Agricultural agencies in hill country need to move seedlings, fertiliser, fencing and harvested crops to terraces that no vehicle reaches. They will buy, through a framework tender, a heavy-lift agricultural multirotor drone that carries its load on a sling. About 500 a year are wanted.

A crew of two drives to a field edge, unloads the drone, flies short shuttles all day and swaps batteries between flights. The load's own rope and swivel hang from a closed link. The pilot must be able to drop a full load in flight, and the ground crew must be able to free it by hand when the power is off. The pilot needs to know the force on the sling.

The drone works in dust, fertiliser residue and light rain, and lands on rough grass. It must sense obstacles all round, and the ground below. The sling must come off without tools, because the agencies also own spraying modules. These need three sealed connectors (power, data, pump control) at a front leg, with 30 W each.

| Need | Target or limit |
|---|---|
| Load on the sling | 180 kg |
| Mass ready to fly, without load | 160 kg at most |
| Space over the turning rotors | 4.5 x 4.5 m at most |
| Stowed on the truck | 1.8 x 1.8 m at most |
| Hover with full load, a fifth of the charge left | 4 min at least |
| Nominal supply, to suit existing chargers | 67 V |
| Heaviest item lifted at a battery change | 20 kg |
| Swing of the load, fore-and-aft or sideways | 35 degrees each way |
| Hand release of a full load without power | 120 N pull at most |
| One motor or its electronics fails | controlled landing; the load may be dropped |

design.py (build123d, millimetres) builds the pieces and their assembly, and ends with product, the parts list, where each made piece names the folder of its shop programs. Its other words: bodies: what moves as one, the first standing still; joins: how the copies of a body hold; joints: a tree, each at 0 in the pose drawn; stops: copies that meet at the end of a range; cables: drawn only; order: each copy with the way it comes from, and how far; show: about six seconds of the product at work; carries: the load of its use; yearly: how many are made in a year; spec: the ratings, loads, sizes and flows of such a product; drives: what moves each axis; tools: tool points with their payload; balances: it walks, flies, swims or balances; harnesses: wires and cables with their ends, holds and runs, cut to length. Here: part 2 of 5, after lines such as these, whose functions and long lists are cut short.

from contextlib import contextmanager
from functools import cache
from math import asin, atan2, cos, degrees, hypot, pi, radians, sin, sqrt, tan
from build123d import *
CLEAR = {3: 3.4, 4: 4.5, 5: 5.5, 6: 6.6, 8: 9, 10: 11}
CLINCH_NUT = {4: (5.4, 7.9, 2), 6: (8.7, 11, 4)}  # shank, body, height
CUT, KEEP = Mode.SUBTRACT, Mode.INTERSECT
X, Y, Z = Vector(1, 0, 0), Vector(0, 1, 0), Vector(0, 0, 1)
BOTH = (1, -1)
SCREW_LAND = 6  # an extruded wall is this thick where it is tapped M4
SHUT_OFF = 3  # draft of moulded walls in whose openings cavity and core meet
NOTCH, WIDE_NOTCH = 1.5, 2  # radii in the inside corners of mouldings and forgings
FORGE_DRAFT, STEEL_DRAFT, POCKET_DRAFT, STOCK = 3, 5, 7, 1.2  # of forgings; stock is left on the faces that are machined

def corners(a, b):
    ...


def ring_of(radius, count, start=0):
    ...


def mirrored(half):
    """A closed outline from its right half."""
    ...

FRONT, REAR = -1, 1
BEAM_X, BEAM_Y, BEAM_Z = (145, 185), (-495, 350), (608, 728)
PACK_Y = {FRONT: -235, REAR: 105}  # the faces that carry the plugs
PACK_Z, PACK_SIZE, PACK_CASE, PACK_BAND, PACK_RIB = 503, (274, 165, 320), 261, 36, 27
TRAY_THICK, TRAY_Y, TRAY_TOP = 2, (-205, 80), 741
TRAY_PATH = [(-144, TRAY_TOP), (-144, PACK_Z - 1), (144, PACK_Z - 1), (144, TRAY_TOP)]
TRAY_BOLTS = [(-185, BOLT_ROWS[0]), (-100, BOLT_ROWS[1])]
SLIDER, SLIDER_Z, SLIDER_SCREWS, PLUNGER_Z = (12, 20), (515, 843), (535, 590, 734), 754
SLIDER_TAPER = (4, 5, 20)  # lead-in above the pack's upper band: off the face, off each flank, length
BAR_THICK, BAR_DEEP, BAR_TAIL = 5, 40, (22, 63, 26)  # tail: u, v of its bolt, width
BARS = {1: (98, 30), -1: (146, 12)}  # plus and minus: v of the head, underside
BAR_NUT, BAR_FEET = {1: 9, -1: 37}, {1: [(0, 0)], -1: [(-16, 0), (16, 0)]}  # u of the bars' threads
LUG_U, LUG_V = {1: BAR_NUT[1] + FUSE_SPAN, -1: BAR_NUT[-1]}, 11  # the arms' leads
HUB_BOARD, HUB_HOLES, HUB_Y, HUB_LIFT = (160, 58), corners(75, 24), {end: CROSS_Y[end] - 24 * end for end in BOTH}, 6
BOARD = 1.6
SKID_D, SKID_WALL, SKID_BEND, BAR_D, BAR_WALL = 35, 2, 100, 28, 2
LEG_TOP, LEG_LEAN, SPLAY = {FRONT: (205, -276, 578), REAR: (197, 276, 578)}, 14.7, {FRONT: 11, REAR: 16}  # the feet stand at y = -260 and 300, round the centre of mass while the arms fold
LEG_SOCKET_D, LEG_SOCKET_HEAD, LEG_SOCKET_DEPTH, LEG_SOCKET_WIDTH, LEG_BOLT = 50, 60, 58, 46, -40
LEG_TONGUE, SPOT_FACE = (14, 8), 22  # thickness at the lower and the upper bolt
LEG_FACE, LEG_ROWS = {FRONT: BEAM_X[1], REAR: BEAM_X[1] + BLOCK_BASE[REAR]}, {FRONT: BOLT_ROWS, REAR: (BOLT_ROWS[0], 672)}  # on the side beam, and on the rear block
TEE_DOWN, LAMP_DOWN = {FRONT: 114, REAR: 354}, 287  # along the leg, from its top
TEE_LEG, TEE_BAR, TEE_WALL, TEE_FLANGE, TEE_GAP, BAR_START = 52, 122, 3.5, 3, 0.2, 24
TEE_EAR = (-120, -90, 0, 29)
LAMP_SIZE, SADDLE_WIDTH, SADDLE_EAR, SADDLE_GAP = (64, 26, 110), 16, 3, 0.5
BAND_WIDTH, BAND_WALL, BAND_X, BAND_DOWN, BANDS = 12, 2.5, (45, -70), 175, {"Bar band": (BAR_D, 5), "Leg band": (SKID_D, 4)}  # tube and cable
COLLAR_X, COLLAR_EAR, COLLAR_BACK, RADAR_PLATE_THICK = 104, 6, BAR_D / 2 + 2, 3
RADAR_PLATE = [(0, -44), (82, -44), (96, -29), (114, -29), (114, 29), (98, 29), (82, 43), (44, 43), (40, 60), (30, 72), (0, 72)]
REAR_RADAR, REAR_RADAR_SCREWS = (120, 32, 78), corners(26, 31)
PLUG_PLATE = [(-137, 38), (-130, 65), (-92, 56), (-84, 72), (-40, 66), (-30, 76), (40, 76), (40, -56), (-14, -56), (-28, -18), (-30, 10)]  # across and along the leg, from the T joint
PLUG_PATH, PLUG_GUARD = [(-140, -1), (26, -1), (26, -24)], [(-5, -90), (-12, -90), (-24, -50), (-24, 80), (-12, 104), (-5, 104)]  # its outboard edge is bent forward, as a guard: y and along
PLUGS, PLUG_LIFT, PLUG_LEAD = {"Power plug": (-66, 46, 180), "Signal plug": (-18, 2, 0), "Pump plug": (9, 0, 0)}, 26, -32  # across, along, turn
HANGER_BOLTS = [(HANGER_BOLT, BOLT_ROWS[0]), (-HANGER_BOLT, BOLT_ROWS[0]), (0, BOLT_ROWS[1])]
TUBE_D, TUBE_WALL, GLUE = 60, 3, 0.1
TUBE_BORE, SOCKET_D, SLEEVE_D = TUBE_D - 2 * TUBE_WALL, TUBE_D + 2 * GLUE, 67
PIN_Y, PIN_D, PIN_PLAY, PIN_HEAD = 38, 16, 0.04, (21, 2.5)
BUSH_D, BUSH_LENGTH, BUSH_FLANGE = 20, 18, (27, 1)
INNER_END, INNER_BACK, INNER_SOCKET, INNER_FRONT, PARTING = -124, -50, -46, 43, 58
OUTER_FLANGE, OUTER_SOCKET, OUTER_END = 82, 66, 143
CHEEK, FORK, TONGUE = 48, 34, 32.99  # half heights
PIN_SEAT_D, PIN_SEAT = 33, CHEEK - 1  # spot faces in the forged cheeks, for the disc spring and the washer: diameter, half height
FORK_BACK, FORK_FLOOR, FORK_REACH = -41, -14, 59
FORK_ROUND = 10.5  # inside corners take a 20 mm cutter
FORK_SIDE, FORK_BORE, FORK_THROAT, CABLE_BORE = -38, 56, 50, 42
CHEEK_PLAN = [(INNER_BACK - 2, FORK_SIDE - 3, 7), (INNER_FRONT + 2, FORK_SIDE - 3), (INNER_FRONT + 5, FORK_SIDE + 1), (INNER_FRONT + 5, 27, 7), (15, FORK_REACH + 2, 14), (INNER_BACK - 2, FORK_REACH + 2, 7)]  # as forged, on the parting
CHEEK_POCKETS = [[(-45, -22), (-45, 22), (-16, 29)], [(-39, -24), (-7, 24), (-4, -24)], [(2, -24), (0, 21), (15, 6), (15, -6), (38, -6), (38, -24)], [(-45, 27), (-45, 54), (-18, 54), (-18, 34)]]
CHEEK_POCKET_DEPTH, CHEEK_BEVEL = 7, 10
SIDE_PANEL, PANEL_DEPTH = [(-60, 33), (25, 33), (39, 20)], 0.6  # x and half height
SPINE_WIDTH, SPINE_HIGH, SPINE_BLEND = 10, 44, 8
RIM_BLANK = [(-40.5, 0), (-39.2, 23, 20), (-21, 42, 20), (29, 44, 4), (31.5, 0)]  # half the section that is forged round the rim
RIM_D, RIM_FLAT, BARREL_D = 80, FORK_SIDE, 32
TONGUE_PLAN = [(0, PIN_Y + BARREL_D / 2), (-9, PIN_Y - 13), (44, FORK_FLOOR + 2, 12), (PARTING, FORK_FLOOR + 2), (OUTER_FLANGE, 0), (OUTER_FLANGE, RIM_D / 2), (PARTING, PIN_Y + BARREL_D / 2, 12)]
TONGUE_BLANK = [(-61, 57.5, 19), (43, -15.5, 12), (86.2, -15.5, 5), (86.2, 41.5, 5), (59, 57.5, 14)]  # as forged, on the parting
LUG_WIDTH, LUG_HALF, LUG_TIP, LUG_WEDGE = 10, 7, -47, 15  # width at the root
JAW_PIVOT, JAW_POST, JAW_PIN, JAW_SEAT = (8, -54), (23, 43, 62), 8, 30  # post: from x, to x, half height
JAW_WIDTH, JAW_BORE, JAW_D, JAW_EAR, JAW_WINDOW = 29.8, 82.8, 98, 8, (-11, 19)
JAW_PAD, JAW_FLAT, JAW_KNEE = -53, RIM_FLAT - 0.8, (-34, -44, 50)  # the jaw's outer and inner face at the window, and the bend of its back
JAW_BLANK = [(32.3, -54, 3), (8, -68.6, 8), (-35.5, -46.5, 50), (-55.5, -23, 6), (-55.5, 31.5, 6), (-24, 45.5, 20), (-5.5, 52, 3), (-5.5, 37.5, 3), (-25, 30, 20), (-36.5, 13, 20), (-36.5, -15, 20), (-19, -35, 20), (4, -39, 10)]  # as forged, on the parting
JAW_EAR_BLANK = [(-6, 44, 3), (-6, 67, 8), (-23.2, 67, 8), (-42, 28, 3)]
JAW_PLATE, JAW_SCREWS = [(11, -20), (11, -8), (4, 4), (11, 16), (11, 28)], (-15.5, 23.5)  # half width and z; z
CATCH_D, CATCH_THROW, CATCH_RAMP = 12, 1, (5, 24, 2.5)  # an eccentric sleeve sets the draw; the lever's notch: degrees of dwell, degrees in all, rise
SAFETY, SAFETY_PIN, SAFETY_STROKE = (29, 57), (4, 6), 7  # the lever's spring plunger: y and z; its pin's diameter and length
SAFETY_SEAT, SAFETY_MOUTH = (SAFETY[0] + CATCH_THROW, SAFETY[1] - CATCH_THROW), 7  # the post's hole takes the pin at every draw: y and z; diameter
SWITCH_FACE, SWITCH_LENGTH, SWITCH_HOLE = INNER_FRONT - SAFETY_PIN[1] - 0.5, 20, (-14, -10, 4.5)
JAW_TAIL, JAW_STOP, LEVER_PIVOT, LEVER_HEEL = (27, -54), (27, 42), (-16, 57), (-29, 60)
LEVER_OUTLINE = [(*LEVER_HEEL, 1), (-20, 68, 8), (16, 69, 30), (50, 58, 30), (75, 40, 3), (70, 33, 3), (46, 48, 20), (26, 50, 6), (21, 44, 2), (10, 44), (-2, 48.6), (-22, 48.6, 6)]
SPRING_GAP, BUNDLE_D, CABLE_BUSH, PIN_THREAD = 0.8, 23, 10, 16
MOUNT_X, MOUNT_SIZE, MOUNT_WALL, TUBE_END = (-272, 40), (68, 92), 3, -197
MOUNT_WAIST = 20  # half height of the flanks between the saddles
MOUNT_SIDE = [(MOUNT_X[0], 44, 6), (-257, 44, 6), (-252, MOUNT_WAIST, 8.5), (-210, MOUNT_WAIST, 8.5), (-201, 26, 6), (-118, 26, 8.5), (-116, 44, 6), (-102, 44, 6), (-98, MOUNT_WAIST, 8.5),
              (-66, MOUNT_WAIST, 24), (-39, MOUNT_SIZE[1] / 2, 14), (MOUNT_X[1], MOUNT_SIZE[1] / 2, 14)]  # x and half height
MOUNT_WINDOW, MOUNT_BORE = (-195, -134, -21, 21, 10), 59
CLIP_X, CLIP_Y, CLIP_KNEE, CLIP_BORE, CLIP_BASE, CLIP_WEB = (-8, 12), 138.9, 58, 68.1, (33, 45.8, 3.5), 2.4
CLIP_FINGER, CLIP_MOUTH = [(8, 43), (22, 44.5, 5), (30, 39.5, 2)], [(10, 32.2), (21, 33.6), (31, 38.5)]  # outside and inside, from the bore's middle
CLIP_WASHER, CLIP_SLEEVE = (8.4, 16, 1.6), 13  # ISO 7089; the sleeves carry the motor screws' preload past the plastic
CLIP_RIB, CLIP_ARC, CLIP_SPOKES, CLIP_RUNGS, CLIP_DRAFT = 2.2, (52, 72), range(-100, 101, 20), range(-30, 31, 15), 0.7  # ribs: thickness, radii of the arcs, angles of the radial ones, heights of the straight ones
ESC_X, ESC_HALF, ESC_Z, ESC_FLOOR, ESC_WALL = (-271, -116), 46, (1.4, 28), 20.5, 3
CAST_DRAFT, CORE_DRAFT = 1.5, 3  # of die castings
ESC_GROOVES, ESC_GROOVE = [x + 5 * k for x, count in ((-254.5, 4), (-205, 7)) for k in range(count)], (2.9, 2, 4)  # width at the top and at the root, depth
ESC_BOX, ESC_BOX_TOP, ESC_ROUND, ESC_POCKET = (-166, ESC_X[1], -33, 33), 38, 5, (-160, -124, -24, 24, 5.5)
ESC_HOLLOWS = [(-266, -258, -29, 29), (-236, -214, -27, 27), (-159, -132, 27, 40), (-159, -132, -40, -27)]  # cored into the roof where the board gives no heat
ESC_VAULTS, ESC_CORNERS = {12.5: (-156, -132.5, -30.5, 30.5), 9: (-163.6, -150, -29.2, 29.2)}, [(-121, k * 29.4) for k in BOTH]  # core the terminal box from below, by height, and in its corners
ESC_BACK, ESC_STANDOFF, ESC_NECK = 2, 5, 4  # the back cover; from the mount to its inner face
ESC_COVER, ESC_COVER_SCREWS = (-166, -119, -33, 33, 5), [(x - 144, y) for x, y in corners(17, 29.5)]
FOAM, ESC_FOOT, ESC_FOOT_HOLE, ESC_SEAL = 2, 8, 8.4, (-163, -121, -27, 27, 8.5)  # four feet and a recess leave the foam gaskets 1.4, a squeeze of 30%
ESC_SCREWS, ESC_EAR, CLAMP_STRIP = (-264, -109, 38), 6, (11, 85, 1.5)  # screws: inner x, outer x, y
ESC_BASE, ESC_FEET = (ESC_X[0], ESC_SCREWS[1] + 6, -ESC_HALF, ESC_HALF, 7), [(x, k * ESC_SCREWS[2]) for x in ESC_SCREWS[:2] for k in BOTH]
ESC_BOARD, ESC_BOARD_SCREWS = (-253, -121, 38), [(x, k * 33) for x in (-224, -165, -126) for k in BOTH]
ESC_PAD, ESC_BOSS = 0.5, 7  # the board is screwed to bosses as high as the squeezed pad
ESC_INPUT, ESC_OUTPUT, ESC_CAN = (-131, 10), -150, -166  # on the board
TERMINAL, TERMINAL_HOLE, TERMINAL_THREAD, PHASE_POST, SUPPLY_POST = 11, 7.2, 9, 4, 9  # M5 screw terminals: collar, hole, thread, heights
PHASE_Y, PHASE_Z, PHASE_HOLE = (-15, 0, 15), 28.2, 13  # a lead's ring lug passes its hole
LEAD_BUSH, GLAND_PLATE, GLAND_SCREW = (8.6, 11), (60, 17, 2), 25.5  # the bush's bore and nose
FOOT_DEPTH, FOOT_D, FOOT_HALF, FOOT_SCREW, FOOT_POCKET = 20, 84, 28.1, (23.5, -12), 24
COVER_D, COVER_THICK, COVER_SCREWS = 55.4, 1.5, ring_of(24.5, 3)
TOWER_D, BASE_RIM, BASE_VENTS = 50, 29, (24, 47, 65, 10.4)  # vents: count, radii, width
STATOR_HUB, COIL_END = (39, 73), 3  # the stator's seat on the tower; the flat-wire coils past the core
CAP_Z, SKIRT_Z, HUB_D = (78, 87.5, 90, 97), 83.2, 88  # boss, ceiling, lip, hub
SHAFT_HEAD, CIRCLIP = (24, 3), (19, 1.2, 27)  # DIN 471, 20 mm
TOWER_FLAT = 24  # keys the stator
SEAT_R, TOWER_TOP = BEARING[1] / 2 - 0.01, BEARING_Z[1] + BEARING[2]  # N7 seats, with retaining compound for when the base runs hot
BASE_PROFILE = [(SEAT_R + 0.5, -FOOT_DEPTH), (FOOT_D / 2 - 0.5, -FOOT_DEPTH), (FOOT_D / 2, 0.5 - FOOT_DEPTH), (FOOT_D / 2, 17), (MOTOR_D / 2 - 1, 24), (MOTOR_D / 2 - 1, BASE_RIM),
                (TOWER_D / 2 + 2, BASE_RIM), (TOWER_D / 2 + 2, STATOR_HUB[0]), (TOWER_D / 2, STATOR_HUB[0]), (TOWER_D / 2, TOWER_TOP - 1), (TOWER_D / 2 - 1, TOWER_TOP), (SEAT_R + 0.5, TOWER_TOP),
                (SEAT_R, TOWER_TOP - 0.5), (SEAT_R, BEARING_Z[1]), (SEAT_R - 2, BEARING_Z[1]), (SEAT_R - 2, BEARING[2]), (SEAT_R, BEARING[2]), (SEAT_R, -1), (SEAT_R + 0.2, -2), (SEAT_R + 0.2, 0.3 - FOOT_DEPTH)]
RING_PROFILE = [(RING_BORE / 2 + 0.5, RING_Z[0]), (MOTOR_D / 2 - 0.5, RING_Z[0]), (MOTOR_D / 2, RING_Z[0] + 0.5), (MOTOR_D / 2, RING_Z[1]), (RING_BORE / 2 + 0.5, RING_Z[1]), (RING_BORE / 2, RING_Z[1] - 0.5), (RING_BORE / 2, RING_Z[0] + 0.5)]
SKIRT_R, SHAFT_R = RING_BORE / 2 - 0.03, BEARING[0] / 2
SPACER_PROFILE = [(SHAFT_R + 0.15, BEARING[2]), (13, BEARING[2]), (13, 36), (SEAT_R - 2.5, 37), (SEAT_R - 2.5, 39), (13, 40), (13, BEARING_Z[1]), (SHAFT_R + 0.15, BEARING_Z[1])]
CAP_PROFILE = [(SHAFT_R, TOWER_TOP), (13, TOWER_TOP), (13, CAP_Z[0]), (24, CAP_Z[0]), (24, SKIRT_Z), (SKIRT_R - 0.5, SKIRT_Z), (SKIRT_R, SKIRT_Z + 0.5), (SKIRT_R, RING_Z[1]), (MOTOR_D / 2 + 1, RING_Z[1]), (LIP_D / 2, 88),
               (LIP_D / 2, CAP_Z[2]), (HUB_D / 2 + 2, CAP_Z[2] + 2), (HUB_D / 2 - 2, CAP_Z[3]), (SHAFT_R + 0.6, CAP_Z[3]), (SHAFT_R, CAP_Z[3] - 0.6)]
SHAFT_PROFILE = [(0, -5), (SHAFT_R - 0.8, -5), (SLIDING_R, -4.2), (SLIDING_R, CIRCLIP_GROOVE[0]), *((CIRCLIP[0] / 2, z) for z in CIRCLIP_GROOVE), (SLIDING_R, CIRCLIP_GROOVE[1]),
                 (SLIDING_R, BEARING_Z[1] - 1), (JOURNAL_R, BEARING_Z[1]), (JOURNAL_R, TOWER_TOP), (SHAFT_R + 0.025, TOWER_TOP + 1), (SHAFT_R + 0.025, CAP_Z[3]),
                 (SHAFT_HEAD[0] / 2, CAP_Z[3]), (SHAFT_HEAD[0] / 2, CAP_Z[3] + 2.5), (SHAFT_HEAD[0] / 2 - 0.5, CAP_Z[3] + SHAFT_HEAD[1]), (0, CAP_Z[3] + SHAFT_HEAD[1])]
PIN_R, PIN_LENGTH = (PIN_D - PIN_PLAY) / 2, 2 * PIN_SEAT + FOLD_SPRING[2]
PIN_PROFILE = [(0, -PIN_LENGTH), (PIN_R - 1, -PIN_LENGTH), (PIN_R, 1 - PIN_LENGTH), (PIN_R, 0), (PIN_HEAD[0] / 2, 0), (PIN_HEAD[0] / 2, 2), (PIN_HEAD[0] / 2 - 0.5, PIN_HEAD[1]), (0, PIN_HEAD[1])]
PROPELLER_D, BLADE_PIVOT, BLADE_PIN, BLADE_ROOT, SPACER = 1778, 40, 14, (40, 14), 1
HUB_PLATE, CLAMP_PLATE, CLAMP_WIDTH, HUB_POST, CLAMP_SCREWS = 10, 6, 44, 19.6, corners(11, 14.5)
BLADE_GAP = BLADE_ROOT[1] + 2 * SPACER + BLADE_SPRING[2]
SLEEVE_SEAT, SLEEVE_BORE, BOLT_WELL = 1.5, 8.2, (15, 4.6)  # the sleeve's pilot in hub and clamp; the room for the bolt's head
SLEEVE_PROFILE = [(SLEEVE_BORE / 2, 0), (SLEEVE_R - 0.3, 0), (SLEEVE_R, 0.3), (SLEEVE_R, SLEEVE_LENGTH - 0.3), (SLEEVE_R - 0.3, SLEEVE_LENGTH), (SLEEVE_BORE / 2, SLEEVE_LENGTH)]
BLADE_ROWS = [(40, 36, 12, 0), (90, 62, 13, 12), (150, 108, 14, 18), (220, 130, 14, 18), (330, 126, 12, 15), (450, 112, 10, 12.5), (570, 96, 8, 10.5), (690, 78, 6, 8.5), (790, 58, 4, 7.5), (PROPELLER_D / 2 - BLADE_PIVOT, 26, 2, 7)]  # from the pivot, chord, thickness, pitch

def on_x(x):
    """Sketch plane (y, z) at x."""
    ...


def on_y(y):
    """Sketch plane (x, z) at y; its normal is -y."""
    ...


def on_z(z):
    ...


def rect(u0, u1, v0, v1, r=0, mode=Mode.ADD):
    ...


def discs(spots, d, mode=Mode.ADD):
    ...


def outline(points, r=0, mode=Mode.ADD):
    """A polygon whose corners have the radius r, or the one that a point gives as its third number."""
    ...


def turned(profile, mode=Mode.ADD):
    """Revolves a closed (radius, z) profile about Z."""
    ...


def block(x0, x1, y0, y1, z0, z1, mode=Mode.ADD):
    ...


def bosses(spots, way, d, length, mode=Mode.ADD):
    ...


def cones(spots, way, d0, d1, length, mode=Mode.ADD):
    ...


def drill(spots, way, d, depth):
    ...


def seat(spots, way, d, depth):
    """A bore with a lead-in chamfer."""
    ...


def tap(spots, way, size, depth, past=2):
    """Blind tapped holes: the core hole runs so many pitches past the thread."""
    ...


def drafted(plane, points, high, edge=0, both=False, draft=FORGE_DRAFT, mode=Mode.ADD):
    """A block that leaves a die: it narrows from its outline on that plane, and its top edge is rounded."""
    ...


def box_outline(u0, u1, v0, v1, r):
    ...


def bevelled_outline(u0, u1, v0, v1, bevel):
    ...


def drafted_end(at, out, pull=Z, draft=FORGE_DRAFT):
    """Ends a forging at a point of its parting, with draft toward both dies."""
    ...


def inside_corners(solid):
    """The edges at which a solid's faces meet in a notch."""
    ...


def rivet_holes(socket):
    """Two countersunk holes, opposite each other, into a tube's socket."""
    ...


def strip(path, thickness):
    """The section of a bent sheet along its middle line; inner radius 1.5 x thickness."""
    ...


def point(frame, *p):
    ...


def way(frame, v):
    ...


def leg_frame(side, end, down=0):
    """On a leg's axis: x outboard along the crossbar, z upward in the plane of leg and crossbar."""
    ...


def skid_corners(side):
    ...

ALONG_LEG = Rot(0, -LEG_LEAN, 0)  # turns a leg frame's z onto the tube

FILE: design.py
def pack_middle(end):
    return PACK_Y[end] - end * PACK_SIZE[1] / 2


def make_battery_tray():
    with BuildPart() as part:
        extrude(on_y(TRAY_Y[1]) * strip(TRAY_PATH, TRAY_THICK), amount=TRAY_Y[1] - TRAY_Y[0], dir=-Y)
        with BuildSketch(Plane.YZ):
            rect(-132, 2, 525, 600, 12)
            rect(-132, 2, 638, 700, 12)
            discs(TRAY_BOLTS + HANGER_BOLTS, CLEAR[8])
            discs([(pack_middle(end), z) for end in BOTH for z in SLIDER_SCREWS], CLEAR[5])
        extrude(amount=BEAM_X[1], both=True, mode=CUT)
        with BuildSketch(on_z(PACK_Z)):
            for end in BOTH:
                rect(-110, 110, pack_middle(end) + end * 28, pack_middle(end) - end * 62, 12)
        extrude(amount=-TRAY_THICK, mode=CUT)
    return part.part


def make_battery_slider():
    (thick, wide), (foot, top), (face, flank, run) = SLIDER, SLIDER_Z, SLIDER_TAPER
    with BuildPart() as part:
        with BuildSketch(Plane.YZ):
            outline(mirrored([(wide / 2, foot), (wide / 2, top - run), (wide / 2 - flank, top)]))
        extrude(amount=-thick)
        with BuildSketch(Plane.XZ):
            outline([(-thick, top - run), (face - thick, top), (-thick, top)])
        extrude(amount=wide, both=True, mode=CUT)
        drill([(0, 0, z) for z in SLIDER_SCREWS], -X, 5, SLIDER[0])
        drill([(0, 0, PLUNGER_Z)], -X, 6, SLIDER[0])
    return part.part


def bus_bar(pole):
    """Tinned, and coated with epoxy everywhere but at its bolts."""
    (v, z), (u, bolt, width), half = BARS[pole], BAR_TAIL, BAR_NUT[pole] + 9
    with BuildPart() as part:
        with BuildSketch(on_z(z)):
            rect(-half, half, v - BAR_DEEP / 2, v + BAR_DEEP / 2, 3)
            if pole > 0:
                outline([(-half, v), (-half, bolt + 11), (0, bolt - 10), (u + 10, bolt - 10), (u + 10, bolt + 10), (half, bolt + 16), (half, v)])
            else:
                rect(-u - width / 2, width / 2 - u, bolt - 10, v, 3)
            discs([(pole * u, bolt)], CLEAR[8], CUT)
            discs([(a, v + b) for a, b in corners(BAR_NUT[pole], LUG_V)], CLINCH_NUT[6][0], CUT)
            discs([(a, v + b) for a, b in BAR_FEET[pole]], CLEAR[4], CUT)
        extrude(amount=BAR_THICK)
    return part.part


def make_plus_bar():
    return bus_bar(1)


def make_minus_bar():
    return bus_bar(-1)


def make_interface_board():
    with BuildPart() as part:
        with BuildSketch():
            Rectangle(*HUB_BOARD)
            discs(HUB_HOLES, 3.2, CUT)
        extrude(amount=BOARD)
    return part.part


# ---------------------------------------------------------------- landing gear

def skid(side):
    start, second, *_ = skid_corners(side)
    with BuildPart() as part:
        with BuildLine() as path:
            at = start
            for before, corner, after in zip(*(skid_corners(side)[k:] for k in range(3))):
                back, ahead = (before - corner).normalized(), (after - corner).normalized()
                reach = SKID_BEND / tan(radians(back.get_angle(ahead) / 2))
                Line(at, corner + back * reach)
                at = corner + ahead * reach
                TangentArc(corner + back * reach, at, tangent=-back)
            Line(at, after)
        with BuildSketch(Plane(start, z_dir=second - start)):
            Circle(SKID_D / 2)
            Circle(SKID_D / 2 - SKID_WALL, mode=CUT)
        sweep(path=path.wire())
        for end in BOTH:
            leg = leg_frame(side, end) * ALONG_LEG
            drill([point(leg, -SKID_D, 0, LEG_BOLT)], way(leg, X), CLEAR[6], 2 * SKID_D)
    return part.part


def make_skid_right():
    return skid(1)


def make_skid_left():
    return skid(-1)


def tongue_places(end):
    """In a leg frame: x of the frame's face, and z of the lower and the upper bolt."""
    leg = leg_frame(1, end)
    return LEG_FACE[end] - leg.position.X, *((z - leg.position.Z) / way(leg, Z).Z for z in LEG_ROWS[end])


def socket_forging(end):
    """In a leg frame, parted across y: a sleeve that swells to a round head, and a tongue."""
    (face, low, high), (thick, thin), r, head = tongue_places(end), LEG_TONGUE, LEG_SOCKET_D / 2, LEG_SOCKET_HEAD / 2
    with BuildPart() as sleeve:
        with BuildSketch(Plane.XZ):
            outline([(0, -LEG_SOCKET_DEPTH - 4), (r, -LEG_SOCKET_DEPTH - 4), (r, LEG_BOLT + 18, 90), (head + 1, 40, head - 2), (0, 40)])
        revolve(axis=Axis.Z)
        drafted_end((0, 0, -LEG_SOCKET_DEPTH - 2.5), -Z, Y)
    with BuildPart() as part:
        add(ALONG_LEG * sleeve.part)
        drafted(Plane.XZ, [(face - 2.5, 8, 5), (face + thick + 8, 8, 5), (face + thick + 1.5, low + 14, 30), (face + thin + 2, low + 36, 30), (face + thin + 1.5, high + 13, 5), (face - 2.5, high + 13, 5)], LEG_SOCKET_WIDTH / 2, 3, both=True)
    return part.part


def leg_socket(end):
    """Its tongue lies flat on the frame, and its head lies close under the side beam."""
    face, *rows = tongue_places(end)
    under = lambda y: (y, (BEAM_Z[0] - 0.6 - LEG_TOP[end][2] - end * y * sin(radians(SPLAY[end]))) / cos(radians(SPLAY[end])))
    with BuildPart() as part:
        add(socket_forging(end))
        with BuildSketch(on_x(face)):
            outline(mirrored([under(end * LEG_SOCKET_HEAD), (end * LEG_SOCKET_HEAD, 2 * rows[1])]) + [under(0)])
        extrude(amount=-LEG_SOCKET_HEAD, mode=CUT)
        down = way(ALONG_LEG, -Z)
        drill([down * LEG_SOCKET_DEPTH], down, LEG_SOCKET_HEAD, 5)
        seat([down * LEG_SOCKET_DEPTH], -down, SKID_D + 0.2, LEG_SOCKET_DEPTH)
        drill([point(ALONG_LEG, -LEG_SOCKET_D, 0, LEG_BOLT)], way(ALONG_LEG, X), CLEAR[6], 2 * LEG_SOCKET_D)
        for thick, z in zip(LEG_TONGUE, rows):
            drill([(face, 0, z)], X, CLEAR[8], thick)
            drill([(face + thick, 0, z)], X, SPOT_FACE, LEG_SOCKET_HEAD)
    return part.part


def make_leg_socket():
    return leg_socket(FRONT)


def make_rear_leg_socket():
    return leg_socket(REAR)


def crossbar_half(end):
    return round(leg_frame(1, end, TEE_DOWN[end]).position.X - BAR_START - 0.1, 1)


def tube(d, wall, start, end):
    with BuildPart() as part:
        with BuildSketch(on_x(start)):
            Circle(d / 2)
            Circle(d / 2 - wall, mode=CUT)
        extrude(amount=end - start)
    return part.part


def make_front_crossbar():
    return tube(BAR_D, BAR_WALL, -crossbar_half(FRONT), crossbar_half(FRONT))


def make_rear_crossbar():
    return tube(BAR_D, BAR_WALL, -crossbar_half(REAR), crossbar_half(REAR))


def beside_leg(x, z):
    """(x, z) in a leg frame of a place measured across and along the tube."""
    p = point(ALONG_LEG, x, 0, z)
    return p.X, p.Z


TEE_SCREWS = [beside_leg(-28, 38), (-106, 22.5), beside_leg(-28, -42), beside_leg(26.5, -42), beside_leg(26.5, 42)]


def tee_ends():
    """The planes that end a T joint's sleeves, with their draft."""
    lean = Y * tan(radians(SHUT_OFF))
    return [Plane(point(ALONG_LEG, 0, 0, k * TEE_LEG), z_dir=way(ALONG_LEG, k * Z) + lean) for k in BOTH] + [Plane((-TEE_BAR, 0, 0), z_dir=lean - X)]


def tee_half(hand, hollow=True):
    """Half a T joint: two of them, one of each hand, clamp a crossbar to a leg."""
    leg, foot = way(ALONG_LEG, Z), point(ALONG_LEG, 0, 0, -TEE_LEG - 5)
    with BuildPart() as part:
        bosses([foot], leg, SKID_D + 2 * TEE_WALL, 2 * TEE_LEG + 10)
        for end in tee_ends()[:2]:
            split(bisect_by=end, keep=Keep.BOTTOM)
        bosses([(0, 0, 0)], -X, BAR_D + 2 * TEE_WALL - 0.4, TEE_BAR + 5)
        split(bisect_by=tee_ends()[2], keep=Keep.BOTTOM)
        split(bisect_by=on_y(TEE_GAP), keep=Keep.BOTTOM)
        with BuildSketch(on_y(TEE_GAP)):
            outline([beside_leg(0, 50), (*beside_leg(-31, 50), 4), (-66, 15), (-66, -15), (*beside_leg(-33, -50), 4), beside_leg(0, -50)])
            rect(*TEE_EAR, 4)
            for k in BOTH:
                outline([beside_leg(0, k * 50), (*beside_leg(32, k * 50), 5), (*beside_leg(32, k * 35), 5), beside_leg(0, k * 28)])
        extrude(amount=-TEE_FLANGE)
        fillet(inside_corners(part.part), NOTCH)
        if hollow:
            drill([foot], leg, SKID_D, 2 * TEE_LEG + 10)
            drill([(0, 0, 0)], -X, BAR_D - BAR_WALL, BAR_START)  # a shoulder for the crossbar's end
            drill([(-BAR_START, 0, 0)], -X, BAR_D, TEE_BAR)
            drill([(x, 0, z) for x, z in TEE_SCREWS], Y, CLEAR[4], 2 * TEE_FLANGE)
        if hand < 0:
            mirror(about=Plane.XZ, mode=Mode.REPLACE)
    return part.part


def make_tee_half_a():
    return tee_half(1)


def make_tee_half_b():
    return tee_half(-1)


def saddle(d, ear, foot):
    """Presses a tube along x toward +y."""
    r = d / 2
    with BuildPart() as part:
        with BuildSketch(Plane.YZ):
            outline([(foot, r + 12), (-ear, r + 12, 3), (-ear, r + 2, 3.2), (-r - 4, r - 4, 8), (-r - 4, 4 - r, 8), (-ear, -r - 2, 3.2), (-ear, -r - 12, 3), (foot, -r - 12)])
            Circle(r, mode=CUT)
            rect(0, r, -r, r, mode=CUT)
        extrude(amount=SADDLE_WIDTH / 2, both=True)
        drill([(0, -ear, k * (r + 7.5)) for k in BOTH], Y, CLEAR[4], d)
    return part.part


def make_green_collar():
    return saddle(BAR_D, COLLAR_EAR, -SADDLE_GAP / 2)


def make_collar_seat():
    # The collar's rear half, whose flat back carries the radar plate
    r = BAR_D / 2
    with BuildPart() as part:
        with BuildSketch(Plane.YZ):
            rect(SADDLE_GAP / 2, COLLAR_BACK, -r - 12, r + 12)
            Circle(r, mode=CUT)
        extrude(amount=SADDLE_WIDTH / 2, both=True)
        drill([(0, 0, k * (r + 7.5)) for k in BOTH], Y, 4, COLLAR_BACK)
    return part.part


def make_lamp_saddle():
    return saddle(SKID_D, SADDLE_EAR, SKID_D / 2 - SADDLE_GAP)


def band(d, cable, hollow=True):
    """Half a clamp round a tube along x; a groove in its crown holds a cable to the tube."""
    r = d / 2
    with BuildPart() as part:
        with BuildSketch(Plane.YZ) as strap:
            Circle(r + BAND_WALL)
            outline([(0, -cable - BAND_WALL), (0, cable + BAND_WALL), *((-r - cable - BAND_WALL, k * (cable / 2 + BAND_WALL - 0.5), cable / 2 + 1.5) for k in BOTH)])
            rect(-SADDLE_EAR, 0, -r - 12, r + 12)
            rect(-d, -SADDLE_GAP / 2, -d, d, mode=KEEP)
            fillet([v for v in strap.vertices() if abs(hypot(v.X, v.Y) - r - BAND_WALL) < 0.01], 1)
            if hollow:
                Circle(r, mode=CUT)
                SlotOverall(d + 2 * cable, cable, mode=CUT)
        extrude(amount=BAND_WIDTH, both=True)
        for k in BOTH:
            split(bisect_by=Plane((k * BAND_WIDTH / 2, 0, 0), z_dir=k * X - Y * tan(radians(SHUT_OFF))), keep=Keep.BOTTOM)
        if hollow:
            drill([(0, -SADDLE_EAR, k * (r + 7.5)) for k in BOTH], Y, CLEAR[4], SADDLE_EAR)
    return part.part


def make_bar_band():
    return band(*BANDS["Bar band"])


def make_leg_band():
    return band(*BANDS["Leg band"])


def make_radar_plate():
    with BuildPart() as part:
        with BuildSketch():
            outline(mirrored(RADAR_PLATE[1:-1]), 4)
            rect(-20, 20, 18, 38, 3, CUT)
            discs(corners(COLLAR_X, BAR_D / 2 + 7.5) + REAR_RADAR_SCREWS, CLEAR[4], CUT)
        extrude(amount=RADAR_PLATE_THICK)
    return part.part


def make_plug_plate():
    """z along the leg; its back lies on y = 0."""
    with BuildPart() as part:
        with BuildSketch(Plane.XZ):
            outline(PLUG_PLATE, 4)
        extrude(amount=-PLUG_GUARD[0][0])
        with BuildSketch(on_x(PLUG_PATH[1][0])):
            outline(PLUG_GUARD, 2)
        extrude(amount=2, both=True)
        extrude(strip(PLUG_PATH, 2), amount=120, both=True, mode=KEEP)
        drill([point(ALONG_LEG.inverse(), x, 0, z) for x, z in TEE_SCREWS[:2]], -Y, CLEAR[4], 2)
        drill([(x, 0, z + k * 14) for x, z, _ in PLUGS.values() for k in BOTH], -Y, CLEAR[3], 2)
    return part.part


# ---------------------------------------------------------------- fold joint

def lug_flank(y):
    """From the parting to a lug's flank."""
    return LUG_WIDTH + (y - RIM_FLAT) * tan(radians(LUG_WEDGE))


def lug_edge(toward):
    """The root of a lug's flank, and the way along the flank to its tip."""
    root, tip = (Vector(PARTING + toward * lug_flank(y), y) for y in (RIM_FLAT, LUG_TIP))
    return root, (tip - root).normalized()


def lug_plan(toward):
    """Half a wedge, on one side of the parting."""
    with BuildSketch() as plan:
        outline([(PARTING, RIM_FLAT), (PARTING, LUG_TIP), *((PARTING + toward * lug_flank(y), y) for y in (LUG_TIP, RIM_FLAT))])
    return plan.sketch


def inner_forging():
    """Parted across the pin; sleeve, spines, posts and pockets stay as forged."""
    with BuildPart() as part:
        drafted(Plane.XY, CHEEK_PLAN, CHEEK, 2.5, both=True)
        for k in BOTH:
            split(bisect_by=Plane((0, FORK_SIDE + CHEEK_BEVEL, k * CHEEK), z_dir=k * Z - Y), keep=Keep.BOTTOM)
        # Sleeve with a blended spine above and below
        with BuildSketch(on_x(INNER_END - 4)) as sleeve:
            Circle(SLEEVE_D / 2)
            outline(mirrored([(SPINE_WIDTH / 2, -SPINE_HIGH, 2), (SPINE_WIDTH, 0), (SPINE_WIDTH / 2, SPINE_HIGH, 2)]))
            fillet([v for v in sleeve.vertices() if 20 < abs(v.Y) < SLEEVE_D / 2], SPINE_BLEND)
        extrude(amount=INNER_BACK - INNER_END + 6)
        with BuildSketch(Plane.XZ):
            for k in BOTH:
                outline([(INNER_END - 5, k * (SLEEVE_D / 2 + 0.3)), (INNER_END + 8, k * (SLEEVE_D / 2 + 0.3)), (INNER_BACK - 6, k * (SPINE_HIGH + 1)), (INNER_END - 5, k * (SPINE_HIGH + 1))])
        extrude(amount=SLEEVE_D / 2, both=True, mode=CUT)
        drafted_end((INNER_END - 3, 0, 0), -X)
        # Stock for the rim, the jaw's stop and the lug
        with BuildSketch(on_x(JAW_POST[0])):
            outline([*RIM_BLANK, *((y, -z, r) for y, z, r in RIM_BLANK[-2:0:-1])])
        extrude(amount=PARTING + 5 - JAW_POST[0])
        drafted(Plane.XY, box_outline(PARTING - LUG_WIDTH - 2, PARTING + 8, LUG_TIP - 2, 0, 3), LUG_HALF + STOCK, 2, both=True)
        drafted_end((PARTING + 3.5, 0, 0), X)
        for k in BOTH:
            # Posts for the jaw's pivot, and for the lever's catch, safety pin and switch
            foot = Plane((0, 0, k * FORK), x_dir=X, z_dir=k * Z)
            drafted(foot, box_outline(JAW_POST[0] - 1.5, JAW_POST[1] + 4, k * (JAW_PIVOT[0] - 9), k * (SAFETY[0] + 8), 5), JAW_POST[2] - FORK, 2)
            for pocket in CHEEK_POCKETS:
                drafted(Plane((0, 0, k * CHEEK), x_dir=X, z_dir=-k * Z), [(x, -k * y, 3.5) for x, y in pocket], CHEEK_POCKET_DEPTH, 2, draft=POCKET_DRAFT, mode=CUT)
        drafted(Plane.XY, box_outline(JAW_POST[0], JAW_POST[1] + 6.5, JAW_PIVOT[0] - 12, SAFETY[0] + 10.5, 7), FORK + 1, both=True)
        fillet(inside_corners(part.part).filter_by_position(Axis.X, INNER_END, INNER_BACK + 1), WIDE_NOTCH)
    return part.part


def make_inner_joint():
    """The fixed fork. It is symmetric about its middle, so that one piece serves both sides."""
    with BuildPart() as part:
        add(inner_forging())
        block(INNER_END, INNER_FRONT, FORK_SIDE, RIM_D, -RIM_D, RIM_D, KEEP)
        # Rim and lug under the clamp jaw, and the stop for the jaw's tail
        with BuildSketch(on_x(INNER_FRONT)):
            Circle(RIM_D / 2)
            rect(RIM_FLAT, 0, -RIM_D, RIM_D, mode=KEEP)
            outline([(0, RIM_D / 2), (8, RIM_D / 2, FORK_ROUND), (16, JAW_STOP[1]), JAW_STOP, (JAW_STOP[0], -JAW_STOP[1]), (16, -JAW_STOP[1]), (8, -RIM_D / 2, FORK_ROUND), (0, -RIM_D / 2)])
        extrude(amount=PARTING - INNER_FRONT)
        extrude(lug_plan(-1), amount=LUG_HALF, both=True)
        with BuildSketch(on_y(FORK_SIDE)):
            outline([(x, k * z) for k in BOTH for x, z in SIDE_PANEL[::k]], FORK_ROUND)
        extrude(amount=-PANEL_DEPTH, mode=CUT)
        # Fork, cable way and tube socket
        with BuildSketch(on_y(FORK_FLOOR)):
            rect(FORK_BACK, 2 * PARTING, -FORK, FORK, FORK_ROUND)
        extrude(amount=FORK_FLOOR - RIM_D, mode=CUT)
        drill([(PARTING, 0, 0)], -X, FORK_BORE, PARTING - FORK_BACK)
        seat([(INNER_END, 0, 0)], X, SOCKET_D, INNER_SOCKET - INNER_END)
        drill([(INNER_END, 0, 0)], X, FORK_THROAT, -INNER_END)
        rivet_holes("fork")
        for k in BOTH:
            drill([(0, PIN_Y, k * CHEEK)], -k * Z, PIN_SEAT_D, CHEEK - PIN_SEAT)
            seat([(0, PIN_Y, k * PIN_SEAT)], -k * Z, PIN_D, PIN_SEAT)
            mouth = [(INNER_FRONT, SAFETY_SEAT[0], k * SAFETY_SEAT[1])]
            drill(mouth, -X, SAFETY_PIN[0] + 0.2, JAW_POST[1] - JAW_POST[0] + 2)
            drill(mouth, -X, SAFETY_MOUTH, INNER_FRONT - SWITCH_FACE)
            drill([(*SWITCH_HOLE[:2], k * CHEEK)], -k * Z, SWITCH_HOLE[2], CHEEK)
        tap([(INNER_FRONT, JAW_PIVOT[0], k * JAW_PIVOT[1]) for k in BOTH], -X, 6, 13)
    return part.part


def outer_forging():
    """Parted across the pin; the sleeve stays as forged, tongue and rim have stock."""
    with BuildPart() as part:
        bosses([(PARTING - 5, 0, 0)], X, RIM_D + 2 * STOCK, OUTER_FLANGE - PARTING + 10)
        drafted(Plane.XY, box_outline(PARTING - 8, PARTING + LUG_WIDTH + 2, LUG_TIP - 2, 0, 3), LUG_HALF + STOCK, 2, both=True)
        drafted_end((PARTING - 3.5, 0, 0), -X)
        drafted_end((OUTER_FLANGE + 3.5, 0, 0), X)
        drafted(Plane.XY, TONGUE_BLANK, FORK + 0.2, 2, both=True)
        bosses([(OUTER_FLANGE, 0, 0)], X, SLEEVE_D, OUTER_END - OUTER_FLANGE + 4)
        drafted_end((OUTER_END + 3, 0, 0), X)
    return part.part

def make_outer_joint():
    """The tongue that carries the arm tube."""
    with BuildPart() as part:
        with BuildSketch():
            discs([(0, PIN_Y)], BARREL_D)
            outline(TONGUE_PLAN)
        extrude(amount=TONGUE, both=True)
        with BuildSketch(on_x(PARTING)) as rim:
            Circle(RIM_D / 2)
            rect(RIM_FLAT, RIM_D / 2 - 5, -RIM_D, RIM_D, mode=KEEP)
            rect(0, RIM_D / 2, -TONGUE, TONGUE)
            fillet([v for v in rim.vertices() if 10 < v.X < 30], FORK_ROUND)
        extrude(amount=OUTER_FLANGE - PARTING)
        extrude(lug_plan(1), amount=LUG_HALF, both=True)
        bosses([(OUTER_FLANGE, 0, 0)], X, SLEEVE_D, OUTER_END - OUTER_FLANGE)
        seat([(OUTER_END, 0, 0)], -X, SOCKET_D, OUTER_END - OUTER_SOCKET)
        drill([(OUTER_END, 0, 0)], -X, CABLE_BORE, 2 * OUTER_END)
        rivet_holes("tongue")
        for k in BOTH:
            seat([(0, PIN_Y, k * TONGUE)], -k * Z, BUSH_D, 2 * TONGUE)
    return part.part


def jaw_forging():
    with BuildPart() as part:
        drafted(Plane.YZ, JAW_BLANK, JAW_WIDTH / 2 + STOCK, both=True)
        drafted(Plane.YZ, JAW_EAR_BLANK, JAW_EAR / 2 + STOCK, both=True)
    return part.part


def make_clamp_jaw():
    """Swings up round both rims; its tapered window wedges the two lugs, and so the stop faces, together with 2.5 kN."""
    with BuildPart() as part:
        with BuildSketch(Plane.YZ):
            Circle(JAW_D / 2)
            outline([(-8, 60), (-60, 60), (-60, -60), (0, -60), (0, 0), (-8, 0)], mode=KEEP)
            outline([(-23, 43.2), (JAW_PAD, JAW_PLATE[-1][1] + 2, 3), (JAW_PAD, JAW_PLATE[0][1] - 2, 4), JAW_KNEE, (8, -65, 8), (*JAW_TAIL, 1), (8, -44), (0, -38)])
            Circle(JAW_BORE / 2, mode=CUT)
            rect(JAW_PAD, JAW_FLAT, *JAW_SCREWS)
            discs([JAW_PIVOT], JAW_PIN + 0.1, CUT)
        extrude(amount=JAW_WIDTH / 2, both=True)
        with BuildSketch(Plane.YZ):
            outline([(-8, 44), (-8, 65, 7.5), (-22, 65, 7.5), (-41.5, 24)])
            discs([LEVER_PIVOT], 6.1, CUT)
        extrude(amount=JAW_EAR / 2, both=True)
        with BuildSketch(on_y(-JAW_D / 4)):
            rect(-lug_flank(-JAW_D / 4), lug_flank(-JAW_D / 4), *JAW_WINDOW, 3.2)
        with BuildSketch(on_y(JAW_PAD)):
            rect(-lug_flank(JAW_PAD), lug_flank(JAW_PAD), *JAW_WINDOW, 3.2)
        loft(ruled=True, mode=CUT)
        tap([(0, JAW_PAD, z) for z in JAW_SCREWS], Y, 3, 6)
    return part.part


def make_jaw_plate():
    """Guards the wedge's window."""
    with BuildPart() as part:
        with BuildSketch():
            outline(mirrored(JAW_PLATE), 2)
            discs([(0, z) for z in JAW_SCREWS], CLEAR[3], CUT)
        extrude(amount=1.5)
    return part.part


def make_catch_sleeve():
    """About its screw. It is fitted with its throw toward the lever's pivot, turned downward from there until the greased latch shuts with 80 N, and then clamped."""
    with BuildPart() as part:
        bosses([(CATCH_THROW, 0, 0)], Z, CATCH_D, JAW_SEAT)
        drill([(0, 0, 0)], Z, 6.1, JAW_SEAT)
    return part.part


def make_latch_lever():
    """The ramp in its notch draws the jaw onto the wedge, and ends in a dwell about the pivot, so that the load can't lift it. A spring plunger locks it down."""
    catch = Vector(JAW_PIVOT[0] - CATCH_THROW, -JAW_PIVOT[1])
    reach, (dwell, sweep, rise), r = catch - Vector(LEVER_PIVOT), CATCH_RAMP, CATCH_D / 2 + 0.01
    spot = lambda angle, beyond: tuple(Vector(LEVER_PIVOT) + (reach + reach.normalized() * beyond).rotate(Axis.Z, -angle))[:2]
    with BuildPart() as part:
        with BuildSketch(Plane.YZ):
            outline(LEVER_OUTLINE)
            discs([LEVER_PIVOT], 6.1, CUT)
            discs([(67, 40.5)], CLEAR[3], CUT)
            discs([SAFETY], 8, CUT)
        extrude(amount=JAW_WIDTH / 2, both=True)
        with BuildSketch(Plane.YZ):
            with BuildLine():
                ThreePointArc(spot(dwell, r), spot(dwell / 2, r), spot(0, r))
                SagittaArc(spot(0, -r), spot(0, r), r)
                Polyline(spot(0, -r), spot(2 * sweep, -r - 0.5), spot(sweep, r + rise), spot(dwell, r))
            make_face()
        extrude(amount=JAW_WIDTH / 2, both=True, mode=CUT)
        block(-JAW_EAR / 2 - SPRING_GAP, JAW_EAR / 2 + SPRING_GAP, -JAW_D, LEVER_PIVOT[0] + 12, 0, JAW_D, CUT)
    return part.part


def make_fold_pin():
    with BuildPart() as part:
        turned(PIN_PROFILE)
        tap([(0, 0, -PIN_LENGTH)], Z, 8, PIN_THREAD)
    return part.part


# ---------------------------------------------------------------- arm tip

def mount_section():
    """A round tube between two side walls."""
    width, high = MOUNT_SIZE
    with BuildSketch() as section:
        Circle(TUBE_D / 2 + MOUNT_WALL)
        Rectangle(width, 2 * MOUNT_WAIST)
        for k in BOTH:
            rect(k * (width / 2 - SCREW_LAND), k * width / 2, -high / 2, high / 2, 0.8)
        Circle(MOUNT_BORE / 2, mode=CUT)
    return section.sketch


def make_motor_mount():
    """The arm's round tip. Its side walls are cut back to two saddles for the controllers, and two cheeks between which the motors' feet drop."""
    side, top = MOUNT_SIZE[0] / 2, MOUNT_SIZE[1] / 2
    with BuildPart() as part:
        extrude(on_x(MOUNT_X[0]) * mount_section(), amount=MOUNT_X[1] - MOUNT_X[0])
        for k in BOTH:
            with BuildSketch(on_y(k * side)):
                rect(*MOUNT_X, -top, top)
                outline([(x, i * z, *r) for i in BOTH for x, z, *r in MOUNT_SIDE[::i]], mode=CUT)
            extrude(amount=k * (SCREW_LAND + 0.5), mode=CUT)
        seat([(MOUNT_X[0], 0, 0)], X, SOCKET_D, TUBE_END - MOUNT_X[0])
        rivet_holes("mount")
        with BuildSketch(Plane.XZ):
            rect(*MOUNT_WINDOW)
        extrude(amount=side, both=True, mode=CUT)
        for k in BOTH:
            with BuildSketch(on_z(k * top)):
                rect(-FOOT_D / 2 - 1, FOOT_D / 2 + 1, -FOOT_HALF - 0.05, FOOT_HALF + 0.05, 10)
            extrude(amount=-k * FOOT_POCKET, mode=CUT)
            drill([(x, k * side, z) for x, z in corners(FOOT_SCREW[0], top + FOOT_SCREW[1])], -k * Y, CLEAR[8], SCREW_LAND)
            drill([(x, k * side, z) for x, z in ESC_FEET], -k * Y, 4, SCREW_LAND)
    return part.part


def make_cable_bush():
    return ring(BUNDLE_D, TUBE_BORE, CABLE_BUSH)


def clip_holes():
    return [(x, MOUNT_SIZE[0] / 2, z) for x, z in corners(FOOT_SCREW[0], MOUNT_SIZE[1] / 2 + FOOT_SCREW[1])]


def make_arm_clip():
    """On a rear mount; a push of about 100 N snaps it over the folded front arm's sleeve. Both faces of its web have radial, arc and straight ribs."""
    side, (half, high, thick), middle, deep = MOUNT_SIZE[0] / 2, CLIP_BASE, sum(CLIP_X) / 2, (CLIP_X[1] - CLIP_X[0]) / 2
    both_fingers = lambda edge: [(CLIP_Y + y, k * z, *r) for k in BOTH for y, z, *r in edge[::k]]
    with BuildSketch() as fork:
        outline(both_fingers([(side + 1 - CLIP_Y, high), (CLIP_KNEE - CLIP_Y, high), *CLIP_FINGER]))
        discs([(CLIP_Y, 0)], CLIP_BORE, CUT)
        outline(both_fingers(CLIP_MOUTH), mode=CUT)
    with BuildSketch() as ribs:
        with Locations([(side, z) for z in CLIP_RUNGS]):
            Rectangle(2 * (CLIP_Y - side), CLIP_RIB)
        with Locations((CLIP_Y, 0)):
            Circle(CLIP_ARC[0], mode=CUT)
            for angle in CLIP_SPOKES:
                with PolarLocations(CLIP_ARC[0] / 2, 1, 180 + angle):
                    Rectangle(CLIP_ARC[0], CLIP_RIB)
            for r in CLIP_ARC:
                add(Face(Wire.make_circle(r + CLIP_RIB / 2), [Wire.make_circle(r - CLIP_RIB / 2)]))
    with BuildSketch() as cells:
        outline(both_fingers([(side + thick - 0.6 - CLIP_Y, high - CLIP_RIB), (CLIP_KNEE - CLIP_Y, high - CLIP_RIB), *((y - 0.5, z - CLIP_RIB) for y, z, *_ in CLIP_FINGER[:2]), (CLIP_FINGER[2][0] - 4, CLIP_MOUTH[2][1]), (CLIP_MOUTH[1][0], CLIP_MOUTH[1][1] + CLIP_RIB), (0, CLIP_BORE / 2)]))
        discs([(CLIP_Y, 0)], CLIP_BORE + 2 * CLIP_RIB, CUT)
        add(ribs.sketch, mode=CUT)
    with BuildPart() as part:
        extrude(on_x(middle) * fork.sketch, amount=deep, taper=CLIP_DRAFT)
        for cell in cells.faces().filter_by(lambda face: face.area > 30):
            extrude(on_x(CLIP_X[1]) * -cell, amount=deep - CLIP_WEB / 2, taper=CLIP_DRAFT, mode=CUT)
        mirror(about=on_x(middle))
        with BuildSketch():
            outline([(-half, side), (half, side), (half, side + thick - 0.25), (middle, side + thick + 0.15), (-half, side + thick - 0.25)])
        plate = extrude(amount=high, both=True, mode=Mode.PRIVATE)
        with BuildSketch(on_y(side)):
            outline([(x, k * z, r) for k in BOTH for x, z, r in [(-half, high - 1, 6), (middle, high, 0), (half, high - 1, 6)][::k]])
        add(plate & extrude(amount=-2 * thick, mode=Mode.PRIVATE))
        cones(clip_holes(), Y, CLIP_SLEEVE + 0.15, CLIP_SLEEVE, thick + 0.2, CUT)
    return part.part


def case_casting():
    """An even shell with ribs over the power stage; the gland plate's face has stock."""
    (x0, x1), (rim, top), (wide, root, deep), half = ESC_X, ESC_Z, ESC_GROOVE, ESC_HALF - ESC_WALL
    post_x, post_y = ESC_SCREWS[0] + 5, ESC_SCREWS[2] - 5
    room = [(x1 - ESC_WALL + 1, half, 5), (post_x, half, 3), (post_x, post_y, 3), (x0 + ESC_WALL, post_y, 3)]
    with BuildPart() as part:
        drafted(on_z(rim), box_outline(x0, x1 + 1.2, -ESC_HALF, ESC_HALF, 7), top - rim, ESC_ROUND, draft=CAST_DRAFT)
        with BuildSketch(Plane.XZ):
            for x in ESC_GROOVES:
                outline([(x - wide / 2, top), (x - root / 2, top - deep, 0.8), (x + root / 2, top - deep, 0.8), (x + wide / 2, top)])
        extrude(amount=ESC_HALF, both=True, mode=CUT)
        drafted(on_z(rim), box_outline(x1 - 20, *ESC_BASE[1:]), ESC_EAR - rim, draft=CAST_DRAFT)
        drafted(on_z(rim), box_outline(ESC_BOX[0] - 1, x1 + 1.5, ESC_BOX[2] - 1, ESC_BOX[3] + 1, 4), ESC_BOX_TOP - rim, draft=CAST_DRAFT)
        drafted(on_z(rim), [(x, k * y, r) for k in BOTH for x, y, r in room[::k]], ESC_FLOOR - rim, 1, draft=CORE_DRAFT, mode=CUT)
        for hollow in ESC_HOLLOWS:
            drafted(on_z(ESC_FLOOR), bevelled_outline(*hollow, 2), top - ESC_WALL - ESC_FLOOR, 1, draft=2 * CORE_DRAFT, mode=CUT)
        drafted(on_z(ESC_FLOOR), box_outline(*(v + k * 0.9 for v, k in zip(ESC_POCKET, (-1, 1, -1, 1, 1)))), ESC_BOX_TOP - ESC_FLOOR, draft=CORE_DRAFT, mode=CUT)
        for high, vault in ESC_VAULTS.items():
            drafted(on_z(ESC_FLOOR), bevelled_outline(*vault, 2), high, 1, draft=CORE_DRAFT, mode=CUT)
        cones([(*p, rim) for p in ESC_FEET[:2]], Z, CLEAR[4] + 1.8, CLEAR[4] + 0.3, top - rim - ESC_WALL, CUT)
        cones([(*p, ESC_BOX_TOP) for p in ESC_CORNERS], -Z, 4.6, 3.4, 13, CUT)
        cones([(*p, ESC_FLOOR) for p in ESC_BOARD_SCREWS], -Z, ESC_BOSS, ESC_BOSS - 0.5, ESC_PAD)
    return part.part


def make_controller_case():
    with BuildPart() as part:
        add(case_casting())
        block(ESC_X[1], ESC_BASE[1], -ESC_HALF, ESC_HALF, ESC_EAR, ESC_BOX_TOP, CUT)
        with BuildSketch(on_z(ESC_BOX_TOP)):
            rect(*ESC_SEAL)
        extrude(amount=-ESC_Z[0], mode=CUT)
        drill([(*p, 0) for p in ESC_FEET], Z, CLEAR[4], ESC_Z[1])
        tap([(*p, ESC_BOX_TOP) for p in ESC_COVER_SCREWS], -Z, 3, 5)
        tap([(*p, ESC_FLOOR - ESC_PAD) for p in ESC_BOARD_SCREWS], Z, 3, 5.2, past=0.8)
        drill([(ESC_X[1], y, PHASE_Z) for y in PHASE_Y], -X, PHASE_HOLE, ESC_X[1] - ESC_POCKET[1] + 2)
        tap([(ESC_X[1], k * GLAND_SCREW, PHASE_Z) for k in BOTH], -X, 3, 5, past=1)
    return part.part


def neck_outline():
    return [v + k * ESC_NECK for v, k in zip(MOUNT_WINDOW, (-1, 1, -1, 1, 1))]


def make_controller_back():
    """Closes the case, and stands it off the mount on four feet, so that the rotor's air passes behind it too."""
    under = Plane((0, 0, -ESC_BACK), x_dir=X, z_dir=-Z)
    with BuildPart() as part:
        drafted(on_z(-ESC_BACK), box_outline(*ESC_BASE), ESC_BACK, draft=CORE_DRAFT)
        drafted(under, box_outline(*neck_outline()), ESC_STANDOFF - ESC_BACK - ESC_Z[0], draft=2 * CORE_DRAFT)
        cones([(*p, 0) for p in ESC_FEET], Z, ESC_FOOT + 0.3, ESC_FOOT, ESC_Z[0])
        cones([(*p, -ESC_BACK) for p in ESC_FEET], -Z, ESC_FOOT + 3, ESC_FOOT + 2, ESC_STANDOFF - ESC_BACK)
        drafted(on_z(-ESC_STANDOFF), box_outline(*MOUNT_WINDOW), ESC_STANDOFF, draft=2 * CORE_DRAFT, mode=CUT)
        cones([(*p, -ESC_STANDOFF) for p in ESC_FEET], Z, CLEAR[4] + 0.9, CLEAR[4], ESC_STANDOFF + ESC_Z[0], CUT)
    return part.part


def make_window_gasket():
    with BuildPart() as part:
        with BuildSketch():
            rect(*neck_outline())
            rect(*MOUNT_WINDOW, CUT)
        extrude(amount=FOAM)
    return part.part


def make_controller_gasket():
    with BuildPart() as part:
        with BuildSketch():
            rect(*ESC_BASE)
            rect(*MOUNT_WINDOW, CUT)
            discs(ESC_FEET, ESC_FOOT_HOLE, CUT)
        extrude(amount=FOAM)
    return part.part


def make_terminal_gasket():
    with BuildPart() as part:
        with BuildSketch():
            rect(*ESC_SEAL)
            rect(*ESC_POCKET, CUT)
        extrude(amount=FOAM)
    return part.part


def make_terminal_cover():
    with BuildPart() as part:
        with BuildSketch(on_z(ESC_BOX_TOP)):
            rect(*ESC_COVER)
            discs(ESC_COVER_SCREWS, CLEAR[3], CUT)
        extrude(amount=2)
    return part.part


def make_gland_plate():
    """Keeps the three lead bushes in the case. Both stay on the motor's leads when it is changed."""
    with BuildPart() as part:
        with BuildSketch():
            RectangleRounded(*GLAND_PLATE[:2], 4)
            discs([(y, 0) for y in PHASE_Y], LEAD_BUSH[1], CUT)
            discs([(k * GLAND_SCREW, 0) for k in BOTH], CLEAR[3], CUT)
        extrude(amount=GLAND_PLATE[2])
    return part.part


def make_clamp_strip():
    with BuildPart() as part:
        with BuildSketch():
            RectangleRounded(*CLAMP_STRIP[:2], 3)
            discs([(0, k * ESC_SCREWS[2]) for k in BOTH], CLEAR[4], CUT)
            discs([(0, k * ESC_SCREWS[2] / 2) for k in (-1, 0, 1)], 2.2, CUT)
        extrude(amount=CLAMP_STRIP[2])
    return part.part


def make_controller_board():
    with BuildPart() as part:
        with BuildSketch():
            rect(*ESC_BOARD[:2], -ESC_BOARD[2], ESC_BOARD[2])
            discs(ESC_BOARD_SCREWS, 3.2, CUT)
            discs([(ESC_INPUT[0], k * ESC_INPUT[1]) for k in BOTH], TERMINAL_HOLE, CUT)
            discs([(ESC_OUTPUT, y) for y in PHASE_Y], TERMINAL_HOLE, CUT)
        extrude(amount=BOARD)
    return part.part


# ---------------------------------------------------------------- motor and propeller

def make_motor_base():
    count, r0, r1, width = BASE_VENTS
    with BuildPart() as part:
        turned(BASE_PROFILE)
        turned([(TOWER_D / 2 + 2, BASE_RIM), (66.5, BASE_RIM), (66.5, 26.5), (44, 26.5), (44, 21), (TOWER_D / 2 + 2, 21)], CUT)
        with BuildSketch():
            with PolarLocations((r0 + r1) / 2, count):
                SlotOverall(r1 - r0, width)
        extrude(amount=BASE_RIM, mode=CUT)
        for k in BOTH:
            block(-FOOT_D, FOOT_D, k * FOOT_HALF, k * FOOT_D, -FOOT_DEPTH, 0, CUT)
            tap([(i * FOOT_SCREW[0], k * FOOT_HALF, FOOT_SCREW[1]) for i in BOTH], -k * Y, 8, 16)
        block(TOWER_FLAT, TOWER_D, -TOWER_D, TOWER_D, STATOR_HUB[0], TOWER_TOP, CUT)
        tap([(*p, -FOOT_DEPTH) for p in COVER_SCREWS], Z, 3, 6)
    return part.part


def make_flux_ring():
    with BuildPart() as part:
        turned(RING_PROFILE)
    return part.part


def make_bell_cap():
    with BuildPart() as part:
        turned(CAP_PROFILE)
        turned([(24, TOWER_TOP), (SKIRT_R - 2.5, TOWER_TOP), (SKIRT_R - 2.5, CAP_Z[1]), (24, CAP_Z[1])], CUT)
        drill([(*p, CAP_Z[3]) for p in ring_of(33, 12, 15)], -Z, 11, CAP_Z[3] - CAP_Z[1])  # cooling air leaves here
        drill([(*p, CAP_Z[3]) for p in CLAMP_SCREWS], -Z, 6, CAP_Z[3] - CAP_Z[0])
    return part.part


def make_motor_shaft():
    with BuildPart() as part:
        turned(SHAFT_PROFILE)
    return part.part


def make_bearing_spacer():
    """Between the inner rings, so that the push of the shaft passes to the press's sleeve under the lower one, and not through the balls. Its collar keeps it in line until the shaft is in."""
    with BuildPart() as part:
        turned(SPACER_PROFILE)
    return part.part


def make_bearing_cover():
    with BuildPart() as part:
        with BuildSketch():
            Circle(COVER_D / 2)
            discs(COVER_SCREWS, CLEAR[3], CUT)
        extrude(amount=COVER_THICK)
    return part.part


def clamp_outline():
    with BuildSketch() as face:
        outline(mirrored([(HUB_POST, -CLAMP_WIDTH / 2), (BLADE_PIVOT + 18, -14, 13), (BLADE_PIVOT + 18, 14, 13), (HUB_POST, CLAMP_WIDTH / 2)]))
        discs(CLAMP_SCREWS, CLEAR[6], CUT)
        discs([(k * BLADE_PIVOT, 0) for k in BOTH], SLEEVE_BORE, CUT)
    return face.sketch


def make_blade_hub():
    with BuildPart() as part:
        extrude(clamp_outline(), amount=HUB_PLATE + BLADE_GAP)
        for k in BOTH:
            block(k * HUB_POST, k * 2 * BLADE_PIVOT, -CLAMP_WIDTH, CLAMP_WIDTH, HUB_PLATE, HUB_PLATE + BLADE_GAP, CUT)
        drill([(k * BLADE_PIVOT, 0, 0) for k in BOTH], Z, *BOLT_WELL)
        drill([(k * BLADE_PIVOT, 0, HUB_PLATE) for k in BOTH], -Z, BLADE_PIN, SLEEVE_SEAT)
        seat([(0, 0, 0)], Z, SHAFT_HEAD[0] + 0.1, SHAFT_HEAD[1] + 0.5)
    return part.part


def make_blade_clamp():
    with BuildPart() as part:
        extrude(clamp_outline(), amount=CLAMP_PLATE)
        drill([(k * BLADE_PIVOT, 0, 0) for k in BOTH], Z, BLADE_PIN, SLEEVE_SEAT)
    return part.part


def make_blade_sleeve():
    """The blade's pivot. Its bolt is tightened in full, and clamps it between hub and clamp."""
    with BuildPart() as part:
        turned(SLEEVE_PROFILE)
    return part.part


def blade(spin):
    """A carbon blade along x from its pivot; spin 1 lifts when it turns anticlockwise seen from above."""
    stations = [(1 - cos(pi * k / 7)) / 2 for k in range(8)]
    with BuildPart() as part:
        for x, chord, thick, pitch in BLADE_ROWS:
            half = lambda t: 1.3 * thick * sqrt(t) * (1 - t) + 0.3 * t
            foil = [((0.35 - t) * chord, k * half(t) + 0.12 * chord * (t * (1 - t) - 0.23)) for k, run in ((1, stations[::-1]), (-1, stations[1:])) for t in run]
            c, s = cos(radians(pitch)), sin(radians(pitch))
            foil = [(u * c - v * s, u * s + v * c) for u, v in foil]
            with BuildSketch(on_x(x)):
                with BuildLine():
                    Spline(*foil)
                    Line(foil[-1], foil[0])
                make_face()
        loft()
        with BuildSketch():
            Circle(BLADE_ROOT[0] / 2)
            rect(0, BLADE_ROWS[0][0] + 6, -BLADE_ROOT[0] / 2, BLADE_ROOT[0] / 2)
            Circle(BLADE_PIN / 2 + 0.03, mode=CUT)
        extrude(amount=BLADE_ROOT[1] / 2, both=True)
        if spin < 0:
            mirror(about=Plane.XZ, mode=Mode.REPLACE)
    return part.part
